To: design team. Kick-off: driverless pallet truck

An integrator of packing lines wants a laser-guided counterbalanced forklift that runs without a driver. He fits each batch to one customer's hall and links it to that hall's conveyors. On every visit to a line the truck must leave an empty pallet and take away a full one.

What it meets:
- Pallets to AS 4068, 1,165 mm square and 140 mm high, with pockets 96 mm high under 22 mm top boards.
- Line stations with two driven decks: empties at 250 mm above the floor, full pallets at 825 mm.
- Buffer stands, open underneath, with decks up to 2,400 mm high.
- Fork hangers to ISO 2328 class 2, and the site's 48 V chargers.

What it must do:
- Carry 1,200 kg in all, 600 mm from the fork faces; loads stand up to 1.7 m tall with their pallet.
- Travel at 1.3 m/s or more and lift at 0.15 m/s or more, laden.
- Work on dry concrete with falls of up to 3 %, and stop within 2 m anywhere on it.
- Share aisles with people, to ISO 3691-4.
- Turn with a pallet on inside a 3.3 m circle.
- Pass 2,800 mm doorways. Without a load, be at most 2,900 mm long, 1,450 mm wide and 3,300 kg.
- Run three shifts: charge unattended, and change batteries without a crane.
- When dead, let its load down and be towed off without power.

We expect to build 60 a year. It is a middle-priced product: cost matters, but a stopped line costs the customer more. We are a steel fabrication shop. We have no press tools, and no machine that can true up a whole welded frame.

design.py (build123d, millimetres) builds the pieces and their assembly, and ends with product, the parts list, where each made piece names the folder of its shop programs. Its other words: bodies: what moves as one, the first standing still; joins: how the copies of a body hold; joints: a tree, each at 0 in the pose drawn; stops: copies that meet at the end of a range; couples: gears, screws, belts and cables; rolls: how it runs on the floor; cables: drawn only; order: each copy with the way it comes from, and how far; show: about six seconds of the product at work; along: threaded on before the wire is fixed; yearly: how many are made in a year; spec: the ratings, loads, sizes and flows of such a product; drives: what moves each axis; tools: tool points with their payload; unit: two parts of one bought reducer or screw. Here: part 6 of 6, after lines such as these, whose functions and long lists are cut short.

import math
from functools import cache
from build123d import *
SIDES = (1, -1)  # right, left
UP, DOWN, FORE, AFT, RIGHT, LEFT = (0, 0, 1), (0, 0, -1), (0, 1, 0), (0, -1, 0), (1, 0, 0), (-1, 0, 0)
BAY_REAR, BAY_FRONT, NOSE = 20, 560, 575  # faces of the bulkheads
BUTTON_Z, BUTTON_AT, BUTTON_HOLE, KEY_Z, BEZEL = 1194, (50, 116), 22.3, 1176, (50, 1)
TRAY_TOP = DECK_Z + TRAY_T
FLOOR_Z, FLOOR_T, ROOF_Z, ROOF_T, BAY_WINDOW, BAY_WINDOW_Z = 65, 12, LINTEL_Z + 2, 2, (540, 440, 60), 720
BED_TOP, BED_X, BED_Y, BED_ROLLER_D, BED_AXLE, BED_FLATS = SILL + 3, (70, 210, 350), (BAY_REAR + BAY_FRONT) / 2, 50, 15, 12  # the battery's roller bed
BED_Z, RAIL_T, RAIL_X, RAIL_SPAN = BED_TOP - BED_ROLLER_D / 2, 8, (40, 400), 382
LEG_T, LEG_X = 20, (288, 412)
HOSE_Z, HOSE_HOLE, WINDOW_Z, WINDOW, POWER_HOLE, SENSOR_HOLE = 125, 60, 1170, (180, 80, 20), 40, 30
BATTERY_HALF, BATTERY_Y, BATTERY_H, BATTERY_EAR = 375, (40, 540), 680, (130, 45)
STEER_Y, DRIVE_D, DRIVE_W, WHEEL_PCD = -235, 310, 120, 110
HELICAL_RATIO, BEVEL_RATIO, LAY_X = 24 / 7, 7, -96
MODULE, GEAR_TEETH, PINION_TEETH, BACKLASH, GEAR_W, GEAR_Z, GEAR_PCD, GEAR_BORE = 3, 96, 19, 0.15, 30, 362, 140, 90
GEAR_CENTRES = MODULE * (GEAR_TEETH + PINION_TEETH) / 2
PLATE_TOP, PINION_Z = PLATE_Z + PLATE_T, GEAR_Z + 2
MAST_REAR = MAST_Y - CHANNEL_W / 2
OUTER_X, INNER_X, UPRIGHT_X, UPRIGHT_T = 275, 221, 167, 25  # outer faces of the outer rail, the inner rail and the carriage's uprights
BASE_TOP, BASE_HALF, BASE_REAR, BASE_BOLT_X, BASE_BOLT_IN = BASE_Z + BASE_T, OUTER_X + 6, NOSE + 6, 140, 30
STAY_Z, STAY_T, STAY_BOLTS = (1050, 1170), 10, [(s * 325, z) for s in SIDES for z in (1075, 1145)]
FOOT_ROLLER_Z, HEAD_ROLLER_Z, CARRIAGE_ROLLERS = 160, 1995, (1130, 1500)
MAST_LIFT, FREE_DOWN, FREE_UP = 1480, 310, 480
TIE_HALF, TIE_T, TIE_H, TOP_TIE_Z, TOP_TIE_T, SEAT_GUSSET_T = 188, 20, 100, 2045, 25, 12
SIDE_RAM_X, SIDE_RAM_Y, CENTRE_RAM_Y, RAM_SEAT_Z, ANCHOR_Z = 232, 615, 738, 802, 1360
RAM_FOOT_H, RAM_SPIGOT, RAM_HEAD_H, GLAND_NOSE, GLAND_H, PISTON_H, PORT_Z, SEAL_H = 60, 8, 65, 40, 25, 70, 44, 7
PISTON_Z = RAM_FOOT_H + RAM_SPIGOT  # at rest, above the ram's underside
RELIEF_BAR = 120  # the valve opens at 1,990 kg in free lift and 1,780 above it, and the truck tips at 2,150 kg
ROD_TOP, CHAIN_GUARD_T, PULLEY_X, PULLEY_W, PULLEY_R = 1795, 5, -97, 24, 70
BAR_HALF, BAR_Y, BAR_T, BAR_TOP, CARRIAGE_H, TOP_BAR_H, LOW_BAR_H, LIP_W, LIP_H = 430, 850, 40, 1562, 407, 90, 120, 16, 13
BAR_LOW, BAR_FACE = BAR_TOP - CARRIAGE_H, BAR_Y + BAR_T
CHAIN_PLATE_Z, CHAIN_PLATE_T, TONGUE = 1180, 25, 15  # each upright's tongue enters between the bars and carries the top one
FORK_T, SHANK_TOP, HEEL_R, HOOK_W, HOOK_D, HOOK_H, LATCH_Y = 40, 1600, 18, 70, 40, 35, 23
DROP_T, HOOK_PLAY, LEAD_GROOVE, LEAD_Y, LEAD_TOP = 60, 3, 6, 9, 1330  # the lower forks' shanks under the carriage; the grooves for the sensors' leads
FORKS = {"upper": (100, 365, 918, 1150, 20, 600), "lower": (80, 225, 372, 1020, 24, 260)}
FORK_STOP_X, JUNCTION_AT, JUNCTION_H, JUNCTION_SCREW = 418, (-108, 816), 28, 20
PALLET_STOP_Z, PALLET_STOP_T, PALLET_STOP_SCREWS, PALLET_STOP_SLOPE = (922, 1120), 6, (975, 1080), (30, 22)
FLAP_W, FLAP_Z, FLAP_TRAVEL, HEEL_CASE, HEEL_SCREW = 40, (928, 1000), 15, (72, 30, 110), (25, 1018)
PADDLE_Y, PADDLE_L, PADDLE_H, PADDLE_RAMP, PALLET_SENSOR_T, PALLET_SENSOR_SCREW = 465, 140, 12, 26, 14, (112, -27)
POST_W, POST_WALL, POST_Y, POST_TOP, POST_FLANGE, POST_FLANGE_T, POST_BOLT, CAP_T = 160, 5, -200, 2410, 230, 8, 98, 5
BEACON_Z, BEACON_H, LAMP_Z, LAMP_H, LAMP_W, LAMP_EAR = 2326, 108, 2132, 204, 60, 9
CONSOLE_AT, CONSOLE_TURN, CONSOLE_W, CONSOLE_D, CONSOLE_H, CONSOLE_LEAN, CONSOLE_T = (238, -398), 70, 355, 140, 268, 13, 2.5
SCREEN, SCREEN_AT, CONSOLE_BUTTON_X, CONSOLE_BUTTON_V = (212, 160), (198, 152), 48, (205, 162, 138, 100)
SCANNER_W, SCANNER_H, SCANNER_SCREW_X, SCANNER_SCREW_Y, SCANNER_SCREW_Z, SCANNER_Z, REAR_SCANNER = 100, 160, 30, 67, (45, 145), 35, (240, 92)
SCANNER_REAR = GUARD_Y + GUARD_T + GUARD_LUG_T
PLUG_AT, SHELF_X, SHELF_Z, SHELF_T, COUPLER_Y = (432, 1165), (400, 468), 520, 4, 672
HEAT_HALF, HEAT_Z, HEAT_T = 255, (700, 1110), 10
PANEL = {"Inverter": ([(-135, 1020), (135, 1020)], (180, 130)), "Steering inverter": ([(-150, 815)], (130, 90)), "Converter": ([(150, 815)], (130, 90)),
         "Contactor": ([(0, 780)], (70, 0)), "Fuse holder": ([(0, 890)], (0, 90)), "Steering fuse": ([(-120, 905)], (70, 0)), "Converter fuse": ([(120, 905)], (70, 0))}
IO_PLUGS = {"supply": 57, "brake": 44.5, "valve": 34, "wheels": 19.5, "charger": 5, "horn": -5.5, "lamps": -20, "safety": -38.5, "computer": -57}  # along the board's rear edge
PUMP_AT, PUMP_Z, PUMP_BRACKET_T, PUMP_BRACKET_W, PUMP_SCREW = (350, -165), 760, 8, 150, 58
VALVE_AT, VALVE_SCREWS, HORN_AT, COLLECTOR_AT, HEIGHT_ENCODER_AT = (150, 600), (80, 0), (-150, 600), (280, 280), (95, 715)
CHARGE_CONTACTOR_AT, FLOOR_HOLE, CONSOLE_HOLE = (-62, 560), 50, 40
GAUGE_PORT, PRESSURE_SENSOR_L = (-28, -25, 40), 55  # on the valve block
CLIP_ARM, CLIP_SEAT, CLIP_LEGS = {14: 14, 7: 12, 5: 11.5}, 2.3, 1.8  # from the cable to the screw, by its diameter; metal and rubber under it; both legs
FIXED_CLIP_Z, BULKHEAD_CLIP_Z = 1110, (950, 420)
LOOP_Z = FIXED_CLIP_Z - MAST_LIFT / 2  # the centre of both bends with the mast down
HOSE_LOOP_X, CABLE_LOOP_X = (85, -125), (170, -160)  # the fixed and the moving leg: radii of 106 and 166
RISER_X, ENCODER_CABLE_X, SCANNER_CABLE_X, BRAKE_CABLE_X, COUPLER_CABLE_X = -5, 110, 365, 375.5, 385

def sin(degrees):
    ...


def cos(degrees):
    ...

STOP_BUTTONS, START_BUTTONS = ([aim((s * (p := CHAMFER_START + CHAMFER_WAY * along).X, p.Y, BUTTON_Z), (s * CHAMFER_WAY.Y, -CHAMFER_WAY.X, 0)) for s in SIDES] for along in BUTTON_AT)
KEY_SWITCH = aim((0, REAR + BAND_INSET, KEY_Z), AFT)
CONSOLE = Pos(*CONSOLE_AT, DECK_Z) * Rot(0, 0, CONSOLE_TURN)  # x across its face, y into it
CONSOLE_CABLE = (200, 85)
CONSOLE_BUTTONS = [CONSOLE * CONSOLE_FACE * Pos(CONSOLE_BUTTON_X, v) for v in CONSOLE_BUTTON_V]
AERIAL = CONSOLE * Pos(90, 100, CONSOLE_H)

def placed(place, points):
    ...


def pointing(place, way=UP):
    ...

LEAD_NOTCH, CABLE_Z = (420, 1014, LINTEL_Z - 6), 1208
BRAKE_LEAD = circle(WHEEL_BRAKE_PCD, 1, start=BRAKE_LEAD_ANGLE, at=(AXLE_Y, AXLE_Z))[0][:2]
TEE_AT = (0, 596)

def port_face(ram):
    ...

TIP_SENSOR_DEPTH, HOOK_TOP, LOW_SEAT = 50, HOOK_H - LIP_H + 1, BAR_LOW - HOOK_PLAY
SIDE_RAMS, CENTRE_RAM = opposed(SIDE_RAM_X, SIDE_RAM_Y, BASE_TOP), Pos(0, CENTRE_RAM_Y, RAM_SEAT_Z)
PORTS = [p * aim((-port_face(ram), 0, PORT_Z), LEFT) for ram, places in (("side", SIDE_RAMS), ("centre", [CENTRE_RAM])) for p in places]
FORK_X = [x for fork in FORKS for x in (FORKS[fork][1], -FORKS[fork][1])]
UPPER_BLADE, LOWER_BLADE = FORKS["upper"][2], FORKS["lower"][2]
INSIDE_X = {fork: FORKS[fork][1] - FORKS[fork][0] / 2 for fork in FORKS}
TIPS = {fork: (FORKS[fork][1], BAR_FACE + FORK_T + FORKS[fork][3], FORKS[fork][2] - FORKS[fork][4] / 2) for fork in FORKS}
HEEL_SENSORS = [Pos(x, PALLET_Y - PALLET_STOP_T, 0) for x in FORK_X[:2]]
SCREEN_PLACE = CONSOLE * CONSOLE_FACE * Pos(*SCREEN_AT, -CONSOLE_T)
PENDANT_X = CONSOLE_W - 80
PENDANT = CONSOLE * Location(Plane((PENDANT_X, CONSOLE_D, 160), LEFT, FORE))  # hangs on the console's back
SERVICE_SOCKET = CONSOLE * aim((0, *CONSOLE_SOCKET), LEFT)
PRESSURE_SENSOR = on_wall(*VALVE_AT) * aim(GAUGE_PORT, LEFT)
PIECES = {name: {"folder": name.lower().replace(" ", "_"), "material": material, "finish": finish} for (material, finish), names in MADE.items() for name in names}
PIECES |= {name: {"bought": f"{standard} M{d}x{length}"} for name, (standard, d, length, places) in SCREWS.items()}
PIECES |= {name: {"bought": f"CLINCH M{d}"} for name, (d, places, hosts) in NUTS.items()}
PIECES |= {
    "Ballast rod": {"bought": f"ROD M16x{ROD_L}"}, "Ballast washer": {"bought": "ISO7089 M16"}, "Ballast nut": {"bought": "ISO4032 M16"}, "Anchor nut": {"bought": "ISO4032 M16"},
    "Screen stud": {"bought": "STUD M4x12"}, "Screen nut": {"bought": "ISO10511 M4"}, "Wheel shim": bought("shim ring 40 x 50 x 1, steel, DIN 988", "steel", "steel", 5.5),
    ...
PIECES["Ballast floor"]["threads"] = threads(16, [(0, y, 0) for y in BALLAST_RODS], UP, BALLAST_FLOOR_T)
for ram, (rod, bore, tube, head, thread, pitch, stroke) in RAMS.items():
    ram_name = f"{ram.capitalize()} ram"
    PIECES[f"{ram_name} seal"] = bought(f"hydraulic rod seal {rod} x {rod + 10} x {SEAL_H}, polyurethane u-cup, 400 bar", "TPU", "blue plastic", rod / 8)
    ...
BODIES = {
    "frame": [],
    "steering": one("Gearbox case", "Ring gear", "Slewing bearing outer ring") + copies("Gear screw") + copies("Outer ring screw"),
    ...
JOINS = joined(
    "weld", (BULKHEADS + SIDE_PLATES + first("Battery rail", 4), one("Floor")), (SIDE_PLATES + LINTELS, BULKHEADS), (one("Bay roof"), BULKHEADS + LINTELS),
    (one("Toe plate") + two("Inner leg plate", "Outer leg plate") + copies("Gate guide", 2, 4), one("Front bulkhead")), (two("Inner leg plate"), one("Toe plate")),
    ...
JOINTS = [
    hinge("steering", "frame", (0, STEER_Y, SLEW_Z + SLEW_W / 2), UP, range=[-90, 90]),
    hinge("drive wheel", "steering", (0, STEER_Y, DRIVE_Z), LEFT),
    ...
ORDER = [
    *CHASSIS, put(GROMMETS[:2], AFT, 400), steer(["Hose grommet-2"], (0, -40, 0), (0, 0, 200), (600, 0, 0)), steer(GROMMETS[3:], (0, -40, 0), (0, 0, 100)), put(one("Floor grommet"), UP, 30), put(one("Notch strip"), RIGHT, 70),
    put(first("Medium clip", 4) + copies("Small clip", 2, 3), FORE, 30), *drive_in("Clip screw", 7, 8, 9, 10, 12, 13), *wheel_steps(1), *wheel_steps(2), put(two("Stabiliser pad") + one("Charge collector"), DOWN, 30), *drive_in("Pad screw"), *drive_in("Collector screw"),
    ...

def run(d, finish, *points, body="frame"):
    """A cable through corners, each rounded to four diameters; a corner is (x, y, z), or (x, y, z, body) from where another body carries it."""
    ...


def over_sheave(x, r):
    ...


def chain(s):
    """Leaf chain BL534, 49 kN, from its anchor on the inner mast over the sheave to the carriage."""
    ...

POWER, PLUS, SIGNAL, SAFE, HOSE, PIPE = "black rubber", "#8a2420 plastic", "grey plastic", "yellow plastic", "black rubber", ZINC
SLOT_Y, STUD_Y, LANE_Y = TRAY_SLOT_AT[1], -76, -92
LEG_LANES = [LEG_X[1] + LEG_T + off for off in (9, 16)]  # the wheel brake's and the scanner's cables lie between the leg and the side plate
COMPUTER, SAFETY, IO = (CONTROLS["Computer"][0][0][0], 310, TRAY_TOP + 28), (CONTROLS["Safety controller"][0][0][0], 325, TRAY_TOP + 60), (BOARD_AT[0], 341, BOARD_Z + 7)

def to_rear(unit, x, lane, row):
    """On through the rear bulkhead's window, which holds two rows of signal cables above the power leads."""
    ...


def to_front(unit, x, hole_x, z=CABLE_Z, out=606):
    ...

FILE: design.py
def stud(name, copy, k):
    (x, z), (across, up) = PANEL[name][0][copy], PANEL[name][1]
    return x + k * (across / 2 - 9) / 2.6, STUD_Y, z - up / 2 + 14


def signal_plug(name, copy):
    (x, z), up = PANEL[name][0][copy], PANEL[name][1][1]
    return x, STUD_Y, z + up / 2 - 18


def fuse_stud(name, side, off=0):
    x, z = PANEL[name][0][0]
    return x + side * 17, -HEAT_T - 36 - off, z


def mast_loop(fixed, moving):
    """The half circle between a clip on the stay tie and one on the inner mast. It rolls up by half the lift, and is drawn as staying"""
    centre, arm = Vector(fixed + moving, FIXED_Y + MOVING_Y, 2 * LOOP_Z) / 2, Vector(fixed - moving, FIXED_Y - MOVING_Y) / 2
    drop = Vector(DOWN) * arm.length
    return [["frame", [round(v, 1) for v in centre + arm * cos(a) + drop * sin(a)], [round(v, 3) for v in (drop * cos(a) - arm * sin(a)).normalized()]] for a in range(0, 181, 45)]


def fork_lead(fork, s):
    """From the junction box, between the carriage's bars, and down the groove in the fork's inner side to the sensor in its tip."""
    (x, y, z), inside = TIPS[fork], INSIDE_X[fork]
    groove, cross = s * (inside + 2), y - TIP_SENSOR_DEPTH + 8
    return run(3, POWER, *from_junction(s, inside - 30, LEAD_TOP + 15), (s * (inside - 4), BAR_FACE + LEAD_Y, LEAD_TOP), (s * (inside - 4), BAR_FACE + LEAD_Y, LEAD_TOP - 30), (groove, BAR_FACE + LEAD_Y, LEAD_TOP - 70),
               (groove, BAR_FACE + LEAD_Y, z), (groove, y - 110, z), (s * (inside - 8), cross - 20, z), (s * (inside - 8), cross, z),
               (s * (x - 6), cross, z), (s * x, cross + 5, z), (s * x, y - 24, z), body="carriage")


def from_junction(s, x, z):
    return FORK_JUNCTION, lower(FORK_JUNCTION, -80), (s * 60 - 60, BAR_Y + 26, z), (s * x, BAR_Y + 26, z)


def behind(place, depth, tail=35):
    return placed(place, [(0, 0, -depth - tail), (0, 0, -depth)])


def at_y(point, y):
    return point[0], y, point[2]


def lower(point, by):
    return point[0], point[1], point[2] - by


FUSE_IN, FUSE_OUT, CONTACTOR_IN, CONTACTOR_OUT = (0, -56, 917), (0, -56, 863), (14, -80, 806), (-14, -80, 806)
MINUS, PUMP_TERMINAL_X, BATTERY_TOP = stud("Inverter", 0, 2), PUMP_AT[0] - 86, BED_TOP + BATTERY_H - 27
INTO_CONSOLE = placed(CONSOLE, [(*CONSOLE_CABLE, z) for z in (-60, 50)])
FORK_JUNCTION = (JUNCTION_AT[0] - 10, JUNCTION_AT[1] + 18, CHAIN_PLATE_Z + CHAIN_PLATE_T + JUNCTION_H)
CHARGE_IN, CHARGE_OUT = ((CHARGE_CONTACTOR_AT[0] + s * 14, -68, CHARGE_CONTACTOR_AT[1] + 26) for s in SIDES)
FIXED_Y, MOVING_Y, FRONT_Y = NOSE + STAY_T + 7 + CLIP_SEAT, MAST_REAR - TIE_T - 7 - CLIP_SEAT, MAST_REAR + 7 + CLIP_SEAT  # of the 14 mm hose and cable in their clips
COIL = [placed(CONSOLE, [(160 + 2.2 * k, -48 + 9 * cos(90 * k), 12.5 + 9 * sin(90 * k))])[0] for k in range(81)]
CABLES = [
    *[chain(s) for s in SIDES],
    # suction and return hoses; steel pipes 14 x 1.5 for pressure: pump to valve block, lift line, and from the tee to the side rams
    run(22, HOSE, (-251, -120, 710), (190, -120, 710), (255, -147, 705), (304, -147, 705)),
    run(14, HOSE, (106, -45, 625), (40, -45, 660), (-150, -60, 680), (-200, -120, 750), (-251, -120, 750)),
    run(14, PIPE, (304, -183, 705), (240, -183, 705), (240, -115, 660), (240, -45, 625), (194, -45, 625)),
    run(14, PIPE, (150, -36, 539), (150, -36, 485), (10, -30, 485), (10, -30, 290), (0, -34, HOSE_Z), (0, TEE_AT[1] - 14, HOSE_Z)),
    *[run(14, PIPE, (s * 16, TEE_AT[1], BASE_TOP + PORT_Z), (s * 60, TEE_AT[1], BASE_TOP + PORT_Z), (s * 135, SIDE_RAM_Y, BASE_TOP + PORT_Z), (s * (SIDE_RAM_X - port_face("side") - 26), SIDE_RAM_Y, BASE_TOP + PORT_Z)) for s in SIDES],
    # to the centre ram: a pipe up and over, a hose EN 857 1SC DN8 (least radius 85) that only rolls in its loop, and a pipe to the port
    run(14, PIPE, (*TEE_AT, BASE_TOP + 70), (*TEE_AT, 175), (RISER_X, NOSE + 9, 230), (RISER_X, NOSE + 9, STAY_Z[0] - 100), (RISER_X, FIXED_Y, STAY_Z[0] - 20), (RISER_X, FIXED_Y, FIXED_CLIP_Z + 70),
        (HOSE_LOOP_X[0], FIXED_Y, FIXED_CLIP_Z + 70), (HOSE_LOOP_X[0], FIXED_Y, FIXED_CLIP_Z + 12)),
    {"d": 14, "finish": HOSE, "through": [["frame", [HOSE_LOOP_X[0], FIXED_Y, FIXED_CLIP_Z + 12], list(DOWN)], *mast_loop(*HOSE_LOOP_X), ["inner mast", [HOSE_LOOP_X[1], MOVING_Y, RAM_SEAT_Z - 50], list(UP)]]},
    run(14, PIPE, (HOSE_LOOP_X[1], MOVING_Y, RAM_SEAT_Z - 50), (HOSE_LOOP_X[1], MOVING_Y, RAM_SEAT_Z + PORT_Z), (HOSE_LOOP_X[1], CENTRE_RAM_Y, RAM_SEAT_Z + PORT_Z),
        (-port_face("centre") - 26, CENTRE_RAM_Y, RAM_SEAT_Z + PORT_Z), body="inner mast"),
    # battery to plug
    *[run(16, finish, (x, 140, BATTERY_TOP), (x, 140, 955), (440 + dx, 320, 950), (440 + dx, 510, 1032), (440 + dx, 735 + dx, 1032), (PLUG_AT[0] + dx, 735 + dx, 1222), (PLUG_AT[0] + dx, NOSE + 42, 1222))
      for finish, x, dx in ((PLUS, 240, -9), (POWER, -240, 9))],
    # 48 V
    run(11, PLUS, (PLUG_AT[0] - 7, NOSE, CABLE_Z), (PLUG_AT[0] - 7, 500, CABLE_Z), (380, 330, 1145), (8, 110, 1145), (8, -56, 1145), lower(FUSE_IN, -60), FUSE_IN),
    run(11, POWER, (PLUG_AT[0] + 7, NOSE, CABLE_Z), (PLUG_AT[0] + 7, 480, CABLE_Z), (400, 310, 1143), (-8, 130, 1143), (-8, STUD_Y, 1143), (-25, STUD_Y, 1010), MINUS),
    run(11, PLUS, FUSE_OUT, (8, -80, 838), CONTACTOR_IN),
    run(11, PLUS, CONTACTOR_OUT, (-45, -80, 850), lower(stud("Inverter", 0, 1), 50), stud("Inverter", 0, 1)),
    run(11, PLUS, CONTACTOR_OUT, (-14, LANE_Y, 840), lower(at_y(stud("Inverter", 1, -1), LANE_Y), 55), stud("Inverter", 1, -1)),
    run(11, POWER, MINUS, (0, -98, MINUS[2]), stud("Inverter", 1, -2)),
    run(6, PLUS, CONTACTOR_OUT, (-62, -62, 835), (-70, -49, 905), fuse_stud("Steering fuse", 1, 3)),
    run(6, PLUS, fuse_stud("Steering fuse", -1), fuse_stud("Steering fuse", -1, 42), (-118, -88, 830), stud("Steering inverter", 0, 1)),
    run(6, POWER, MINUS, (-85, STUD_Y, 830), stud("Steering inverter", 0, 2)),
    run(5, PLUS, FUSE_OUT, (50, -56, 870), (70, -48, 905), fuse_stud("Converter fuse", -1, 2)),
    run(5, PLUS, fuse_stud("Converter fuse", 1), fuse_stud("Converter fuse", 1, 30), (130, -68, 856)),
    run(5, POWER, stud("Inverter", 1, -2), (110, STUD_Y, 905), (145, -68, 856)),
    *[run(11, finish, *[(x, COLLECTOR_AT[1] - s * 10, z) for x, z in ((COLLECTOR_AT[0], FLOOR_Z), (COLLECTOR_AT[0], BED_Z - 36), (s * 7 - 23, BED_Z - 36))],
          (-16, 110, HOSE_Z - 5 + s * 7), (-16, -38, HOSE_Z - 5 + s * 7), (-12 - 7 * s, -26, 260), *on)
      for s, finish, on in ((1, PLUS, [(-24, -24, 470), lower(CHARGE_IN, 70), CHARGE_IN]), (-1, POWER, [(-4, -24, 620), (-62, -32, 655), (-62, -40, 700), (-57, -60, 880), MINUS]))],
    run(11, PLUS, CHARGE_OUT, (-70, -72, 660), (-50, -70, 740), (-43, -60, 880), FUSE_OUT),
    # motor phases
    *[run(10, POWER, stud("Inverter", 0, k - 1), lower(at_y(stud("Inverter", 0, k - 1), LANE_Y), 70), (28 * k - 50, LANE_Y - 6, 740), (28 * k, LANE_Y - 6, 670), (28 * k, -109, PLATE_TOP + 155)) for k in (-1, 0, 1)],
    *[run(10, POWER, stud("Inverter", 1, k + 1), (stud("Inverter", 1, k + 1)[0], PUMP_AT[1] + 22 * k, PUMP_Z + 200), (PUMP_TERMINAL_X, PUMP_AT[1] + 22 * k, PUMP_Z + 200)) for k in (-1, 0, 1)],
    run(9, "orange plastic", stud("Steering inverter", 0, -1), (-170, LANE_Y, 700), (-120, -110, 540), (110, -112, 540), (GEAR_CENTRES, -120, 644), (GEAR_CENTRES, STEER_Y + 58, 644)),
    run(5, SIGNAL, (42, STEER_Y, 828), (85, STEER_Y, 828), (60, -170, 1000), at_y(signal_plug("Inverter", 0), -125), signal_plug("Inverter", 0)),
    run(5, SAFE, *to_rear(SAFETY, -46, -2, 1), (-20, -150, 1100), (100, STEER_Y - 6, 950), (95, STEER_Y - 3, 828), (42, STEER_Y - 3, 828)),
    # 24 V to the controls, and the I/O board's outputs
    run(7, PLUS, *to_rear(IO, IO_PLUGS["supply"], 7, 1), (100, LANE_Y - 10, 1100), (170, LANE_Y - 10, 900), (170, -68, 856)),
    run(5, SIGNAL, *to_rear(IO, IO_PLUGS["brake"], 6, 1), (60, -150, 1100), (105, -200, 900), (105, STEER_Y, 790), (74, STEER_Y, 790)),
    run(5, SIGNAL, *to_rear(IO, IO_PLUGS["valve"], 5, 1), (55, -108, 1100), (62, -100, 770), (150, -70, 730), (150, -36, 720), (150, -36, 693)),
    *[run(5, SIGNAL, *to_front(IO, IO_PLUGS["wheels"] + 4 * s, s * BRAKE_CABLE_X, CABLE_Z + 5), *[(s * BRAKE_CABLE_X, NOSE + 3, z) for z in (1060, 410)], (s * LEG_LANES[0], 660, 320),
          (s * LEG_LANES[0], BRAKE_LEAD[0], 230), (s * LEG_LANES[0], *BRAKE_LEAD), (s * LEG_X[1], *BRAKE_LEAD)) for s in SIDES],
    run(5, SIGNAL, *to_rear(IO, IO_PLUGS["charger"], 3, 1), (32, -108, 1100), (42, -84, 640), (20, -50, 540), (CHARGE_CONTACTOR_AT[0] + 24, -28, 535)),
    run(4, SIGNAL, *to_rear(IO, IO_PLUGS["horn"], -7, 1), (-75, -105, 1125), (-250, -100, 1120), (-250, -88, 640), (-170, -70, 540), (-150, -36, 540)),
    run(7, SIGNAL, *to_rear(IO, IO_PLUGS["lamps"], 2, 1), (20, POST_Y, 1200), (20, POST_Y, LAMP_Z - 2), (POST_W / 2, POST_Y, LAMP_Z - 2)),
    run(4, SIGNAL, (POST_W / 2, POST_Y + 3, LAMP_Z + 2), (45, POST_Y + 3, LAMP_Z + 2), (0, POST_Y + 30, LAMP_Z), (-45, POST_Y + 3, LAMP_Z), (-POST_W / 2, POST_Y + 3, LAMP_Z)),
    *[run(4, SIGNAL, (s * POST_W / 2, POST_Y - 2, LAMP_Z + 3), (s * 45, POST_Y - 2, LAMP_Z + 3), (s * 45, POST_Y, BEACON_Z), (s * POST_W / 2, POST_Y, BEACON_Z)) for s in SIDES],
    # among the controls
    run(7, PLUS, (IO[0] + IO_PLUGS["safety"], *IO[1:]), (IO[0] + IO_PLUGS["safety"], 305, IO[2]), (SAFETY[0] + 45, 295, SAFETY[2]), (SAFETY[0] + 45, *SAFETY[1:])),
    run(7, PLUS, (IO[0] + IO_PLUGS["computer"], *IO[1:]), (IO[0] + IO_PLUGS["computer"], 264, IO[2]), (COMPUTER[0] + 80, 274, COMPUTER[2] + 22), (COMPUTER[0] + 80, *COMPUTER[1:])),
    run(5, SIGNAL, (-330, 415, TRAY_TOP + 18), (COMPUTER[0] - 115, 415, TRAY_TOP + 18)),
    run(6, SIGNAL, (SAFETY[0] - 56, 400, TRAY_TOP + 30), (COMPUTER[0] + 115, 400, TRAY_TOP + 30)),
    run(4, POWER, (-330, 355, TRAY_TOP + 18), (-308, 355, TRAY_TOP + 18), (-318, 300, TRAY_TOP + 30), (-272, SLOT_Y - 8, TRAY_TOP + 30), (-272, SLOT_Y - 8, 1182), (-60, 90, 1182), (-60, -45, 1182), (60, -160, 1150),
        (150, -250, 1150), *INTO_CONSOLE, *behind(AERIAL, 20)),
    # CAN and safe torque off to the inverters; the steering encoder, the main contactor and the pressure sensor
    run(6, SIGNAL, *to_rear(COMPUTER, 38, -4, 1), (-100, -115, 1140), at_y(signal_plug("Inverter", 0), -115), signal_plug("Inverter", 0)),
    run(6, SAFE, *to_rear(SAFETY, -22, 1, 1), (90, -120, 1130), at_y(signal_plug("Inverter", 1), -120), signal_plug("Inverter", 1)),
    *[run(6, SAFE, signal_plug("Inverter", 0), at_y(signal_plug("Inverter", 0), -135), at_y(plug, -135), plug) for plug in (signal_plug("Inverter", 1), signal_plug("Steering inverter", 0))],
    run(5, SAFE, *to_rear(SAFETY, -53, -3, 1), (-GEAR_CENTRES, -150, 1100), (-GEAR_CENTRES, -150, PLATE_TOP + 70), (-GEAR_CENTRES, STEER_Y + 43, PLATE_TOP + 70)),
    run(5, SAFE, *to_rear(SAFETY, 34, 4, 1), (42, -104, 1100), (50, -90, 800), (50, -45, 765), (24, -38, 765)),
    run(5, SAFE, *to_rear(SAFETY, 12, 2, 0), (22, -112, 1100), (30, -80, 640), *behind(PRESSURE_SENSOR * Rot(180, 0, 0), PRESSURE_SENSOR_L)),
    # laser, console, stop and start buttons, key, scanners
    run(8, SIGNAL, *to_rear(COMPUTER, 0, -1, 0), (-10, POST_Y, 1196), (-10, POST_Y, POST_TOP - 55)),
    run(8, SIGNAL, *to_rear(COMPUTER, -40, 3, 0), (70, -170, 1140), (160, -240, 1140), *INTO_CONSOLE, *behind(SCREEN_PLACE, 36, 22)),
    *[run(4, SIGNAL, *placed(SCREEN_PLACE, [(-SCREEN[0] / 2, 0, -36), (-SCREEN[0] / 2, 0, -62)]), *behind(p, depth, 16)) for p, depth in zip((*CONSOLE_BUTTONS, SERVICE_SOCKET), (42, 23, 23, 24, 24))],
    *[run(6, SAFE, *to_rear(SAFETY, 22 + 4 * s, s * 6, 0), (s * 90, -290, 1165), (s * 200, -340, BUTTON_Z), *behind(p, 47 - BEZEL[1])) for s, p in zip(SIDES, STOP_BUTTONS)],
    *[run(5, SAFE, *to_rear(SAFETY, -35 + 4 * s, s * 5, 0), (s * 80, -260, 1150), (s * 200, -280, 1160), *behind(p, 42 - BEZEL[1])) for s, p in zip(SIDES, START_BUTTONS)],
    run(5, SIGNAL, *behind(KEY_SWITCH, 42)[::-1], (150, -150, 1000), (160, -110, 890), (160, -68, 856)),
    run(5, PLUS, *behind(KEY_SWITCH * Pos(-5, 0), 42)[::-1], (-120, -200, 1110), at_y(signal_plug("Inverter", 0), -125), signal_plug("Inverter", 0)),
    run(7, SAFE, *to_rear(SAFETY, 0, 0, 1), (0, -340, 1100), (150, -415, 560), (170, -415, 330), (REAR_SCANNER[0], -400, 310), (REAR_SCANNER[0], -400, REAR_SCANNER[1] + SCANNER_H)),
    *[run(7, SAFE, *to_front(SAFETY, 5 * s, s * SCANNER_CABLE_X), *[(s * SCANNER_CABLE_X, NOSE + 3.5 + CLIP_SEAT, z) for z in (1060, 385)], (s * LEG_LANES[1], 660, 305),
          *[(s * LEG_LANES[1], y, SCANNER_Z + SCANNER_H - 8) for y in (755, SCANNER_REAR)]) for s in SIDES],
    run(5, SIGNAL, *to_front(COMPUTER, 76, SCANNER_CABLE_X + 8, CABLE_Z - 4), *[(COUPLER_CABLE_X, NOSE + 2.5 + CLIP_SEAT, z) for z in (1060, 600)], (COUPLER_CABLE_X - 12, COUPLER_Y, 570), (sum(SHELF_X) / 2 - 32, COUPLER_Y, 570)),
    run(5, SAFE, *to_front(SAFETY, -14, CABLE_LOOP_X[0] - 12), *[(ENCODER_CABLE_X, y + 2.5 + CLIP_SEAT, z) for y, z in ((NOSE + STAY_T, 1135), (NOSE + STAY_T, 1020), (NOSE, 900), (NOSE, 300))],
        (62, 585, 200), (62, 585, BASE_TOP + 12), (62, HEIGHT_ENCODER_AT[1] - 35, BASE_TOP + 12)),
    # the draw wire; the carriage's drag-chain cable (least radius 5 d), which hangs in a loop to the inner mast and passes over the pulley; the fork sensors
    run(1.5, "steel", (120, 735, BASE_TOP + 100), (UPRIGHT_X - UPRIGHT_T - 1, 735, CARRIAGE_ROLLERS[0] - 50, "carriage")),
    {"d": 14, "finish": "#b4b6b4 plastic", "through": [
        *run(14, "", *to_front(COMPUTER, -4, CABLE_LOOP_X[0], out=FIXED_Y + 16), (CABLE_LOOP_X[0], FIXED_Y, FIXED_CLIP_Z + 25), (CABLE_LOOP_X[0], FIXED_Y, FIXED_CLIP_Z - 10))["through"], *mast_loop(*CABLE_LOOP_X),
        *run(14, "", (CABLE_LOOP_X[1], MOVING_Y, RAM_SEAT_Z - 90), (CABLE_LOOP_X[1], MOVING_Y, 880), (PULLEY_X, FRONT_Y, 1150), (PULLEY_X, FRONT_Y, ANCHOR_Z - 40),
             (PULLEY_X, CENTRE_RAM_Y - PULLEY_R, ANCHOR_Z + 40), body="inner mast")["through"], *over_sheave(PULLEY_X, PULLEY_R), ["carriage", [PULLEY_X, CENTRE_RAM_Y + PULLEY_R, FORK_JUNCTION[2]], list(DOWN)]]},
    *[fork_lead(fork, s) for fork in FORKS for s in SIDES],  # a lower fork's lead loops through its pallet switch on the way
    *[run(3, POWER, *from_junction(s, INSIDE_X["upper"] - 12, LEAD_TOP + 25), (s * (INSIDE_X["upper"] - 12), BAR_FACE + FORK_T + 6, LEAD_TOP),
          *[(x, BAR_FACE + FORK_T + 6, PALLET_STOP_Z[1] + up) for up in (60, -10)], *placed(p, [(0, -HEEL_CASE[1] / 2, PALLET_STOP_Z[0] + HEEL_CASE[2] + up) for up in (30, 0)]), body="carriage")
      for s, x, p in zip(SIDES, FORK_X, HEEL_SENSORS)],
    # the pendant's coiled cord lies on the deck
    {"d": 4, "finish": POWER, "through": run(4, "", *placed(CONSOLE_BUTTONS[3], [(0, 0, 45), (0, 0, 62)]), *placed(CONSOLE, [(140, -45, 20)]))["through"]
     + [["frame", [round(v, 1) for v in p], [round(v, 3) for v in pointing(CONSOLE, (0.15, -sin(90 * k), cos(90 * k)))]] for k, p in enumerate(COIL)]
     + run(4, "", *placed(CONSOLE, [(CONSOLE_W - 5, -36, 18), (CONSOLE_W + 13, -30, 18), (CONSOLE_W + 13, CONSOLE_D + 13, 18), (PENDANT_X, CONSOLE_D + 13, 18)]), *placed(PENDANT, [(0, -93, 13)]))["through"]},
]

product = {
    "name": "Laser-guided counterbalanced forklift AGV",
    "yearly": 60,
    "pieces": PIECES,
    "bodies": BODIES,
    "joins": JOINS,
    "joints": JOINTS,
    "stops": [
        {"joint": "mast lift", "at": 0, "between": ["Side ram piston-1", "Side ram foot-1"]},
        {"joint": "mast lift", "at": MAST_LIFT, "between": ["Side ram piston-1", "Side ram bush-1"]},
        {"joint": "centre ram", "at": -FREE_DOWN / 2, "between": ["Centre ram piston-1", "Centre ram foot-1"]},
        {"joint": "centre ram", "at": FREE_UP / 2, "between": ["Centre ram piston-1", "Centre ram bush-1"]},
        # The carriage stops lie 5 beyond the free lift's range: they are met only if the forks hang up and the chains go slack.
        *[{"joint": f"{side} paddle", "at": at, "between": [f"Pallet paddle-{k}", f"Pallet sensor-{k}"]} for k, side in ((1, "right"), (2, "left")) for at in (-PADDLE_H, 0)],
        *[{"joint": f"{side} flap", "at": at, "between": [f"Heel flap-{k}", f"Heel sensor-{k}"]} for k, side in ((1, "right"), (2, "left")) for at in (0, FLAP_TRAVEL)],
    ],
    "couples": [
        {"follows": "layshaft", "drive": "drive wheel", "ratio": BEVEL_RATIO, "between": ["Gearbox layshaft-1", "Gearbox output-1"], "unit": True},
        # The motor stands still while the gearbox steers, so its rotor also turns with the steering; this couple leaves that out
        {"follows": "traction rotor", "drive": "layshaft", "ratio": -HELICAL_RATIO, "between": ["Gearbox input-1", "Gearbox layshaft-1"], "unit": True},
        {"follows": "steering pinion", "drive": "steering", "ratio": -GEAR_TEETH / PINION_TEETH, "between": ["Pinion-1", "Ring gear-1"]},
        {"follows": "encoder pinion", "drive": "steering", "ratio": -GEAR_TEETH / PINION_TEETH, "between": ["Pinion-2", "Ring gear-1"]},
        # The two leaf chains are drawn as round cables without their links, and the sheaves, pulley and rollers that the lift turns are left uncoupled
        {"follows": "free lift", "drive": "centre ram", "ratio": 2, "cable": True},
    ],
    "drives": [
        {"joint": "drive wheel", "by": ["Traction motor stator-1", "Traction motor rotor-1"], "rated": 385, "peak": 900, "speed": 550, "brake": True, "with": "steering"},
        {"joint": "steering", "by": ["Steering motor-1", "Steering motor shaft-1"], "rated": 480, "peak": 900, "speed": 59},
        # At 110 bar, and at the relief valve's 120 bar. One pump feeds all three rams; the centre ram needs less pressure and so rises first.
        {"joint": "mast lift", "by": ["Side ram tube-1", "Side ram rod-1"], "rated": 21100, "peak": 23000, "speed": 200, "brake": True},
        {"joint": "centre ram", "by": ["Centre ram tube-1", "Centre ram rod-1"], "rated": 42300, "peak": 46100, "speed": 100, "brake": True},
    ],
    # 1,200 kg on all forks together, at 600 from their faces. The truck's own moment about the load axle is 1.8 times the load's (1.67 with a pallet against its stops);
    # laden and with the forks down, it stands on a slope of 19 %.
    "tools": [{"on": "Upper fork-1", "at": [0, BAR_FACE + FORK_T + 600, UPPER_BLADE], "payload_kg": 1200}],
    "rolls": {"along": list(FORE), "wheels": [["drive wheel", "Drive tyre-1"], ["right load wheel", "Load tyre-1"], ["left load wheel", "Load tyre-2"]]},
    "cables": CABLES,
    "order": ORDER,
    "show": [
        {"move": {"centre ram": -FREE_DOWN / 2, "steering": 60}, "seconds": 1},
        {"move": {"steering": 0}, "seconds": 0.6},
        {"move": {"roll": 700}, "seconds": 1.2},
        {"move": {"centre ram": FREE_UP / 2}, "seconds": 1.2},
        {"move": {"mast lift": MAST_LIFT}, "seconds": 1.5},
        {"move": {"mast lift": 0}, "seconds": 1.2},
        {"move": {"centre ram": 0, "roll": 0}, "seconds": 1.2},
    ],
    "spec": {"grams": 2600000, "volts": 48, "flows": [{"of": "hydraulic oil", "bar": RELIEF_BAR, "in": list((port * Pos(0, 0, 24)).position), "out": list((foot * Pos(0, 0, PISTON_Z + 10)).position), "bore": 8}
                                                      for port, foot in zip(PORTS, (*SIDE_RAMS, CENTRE_RAM))]},
}
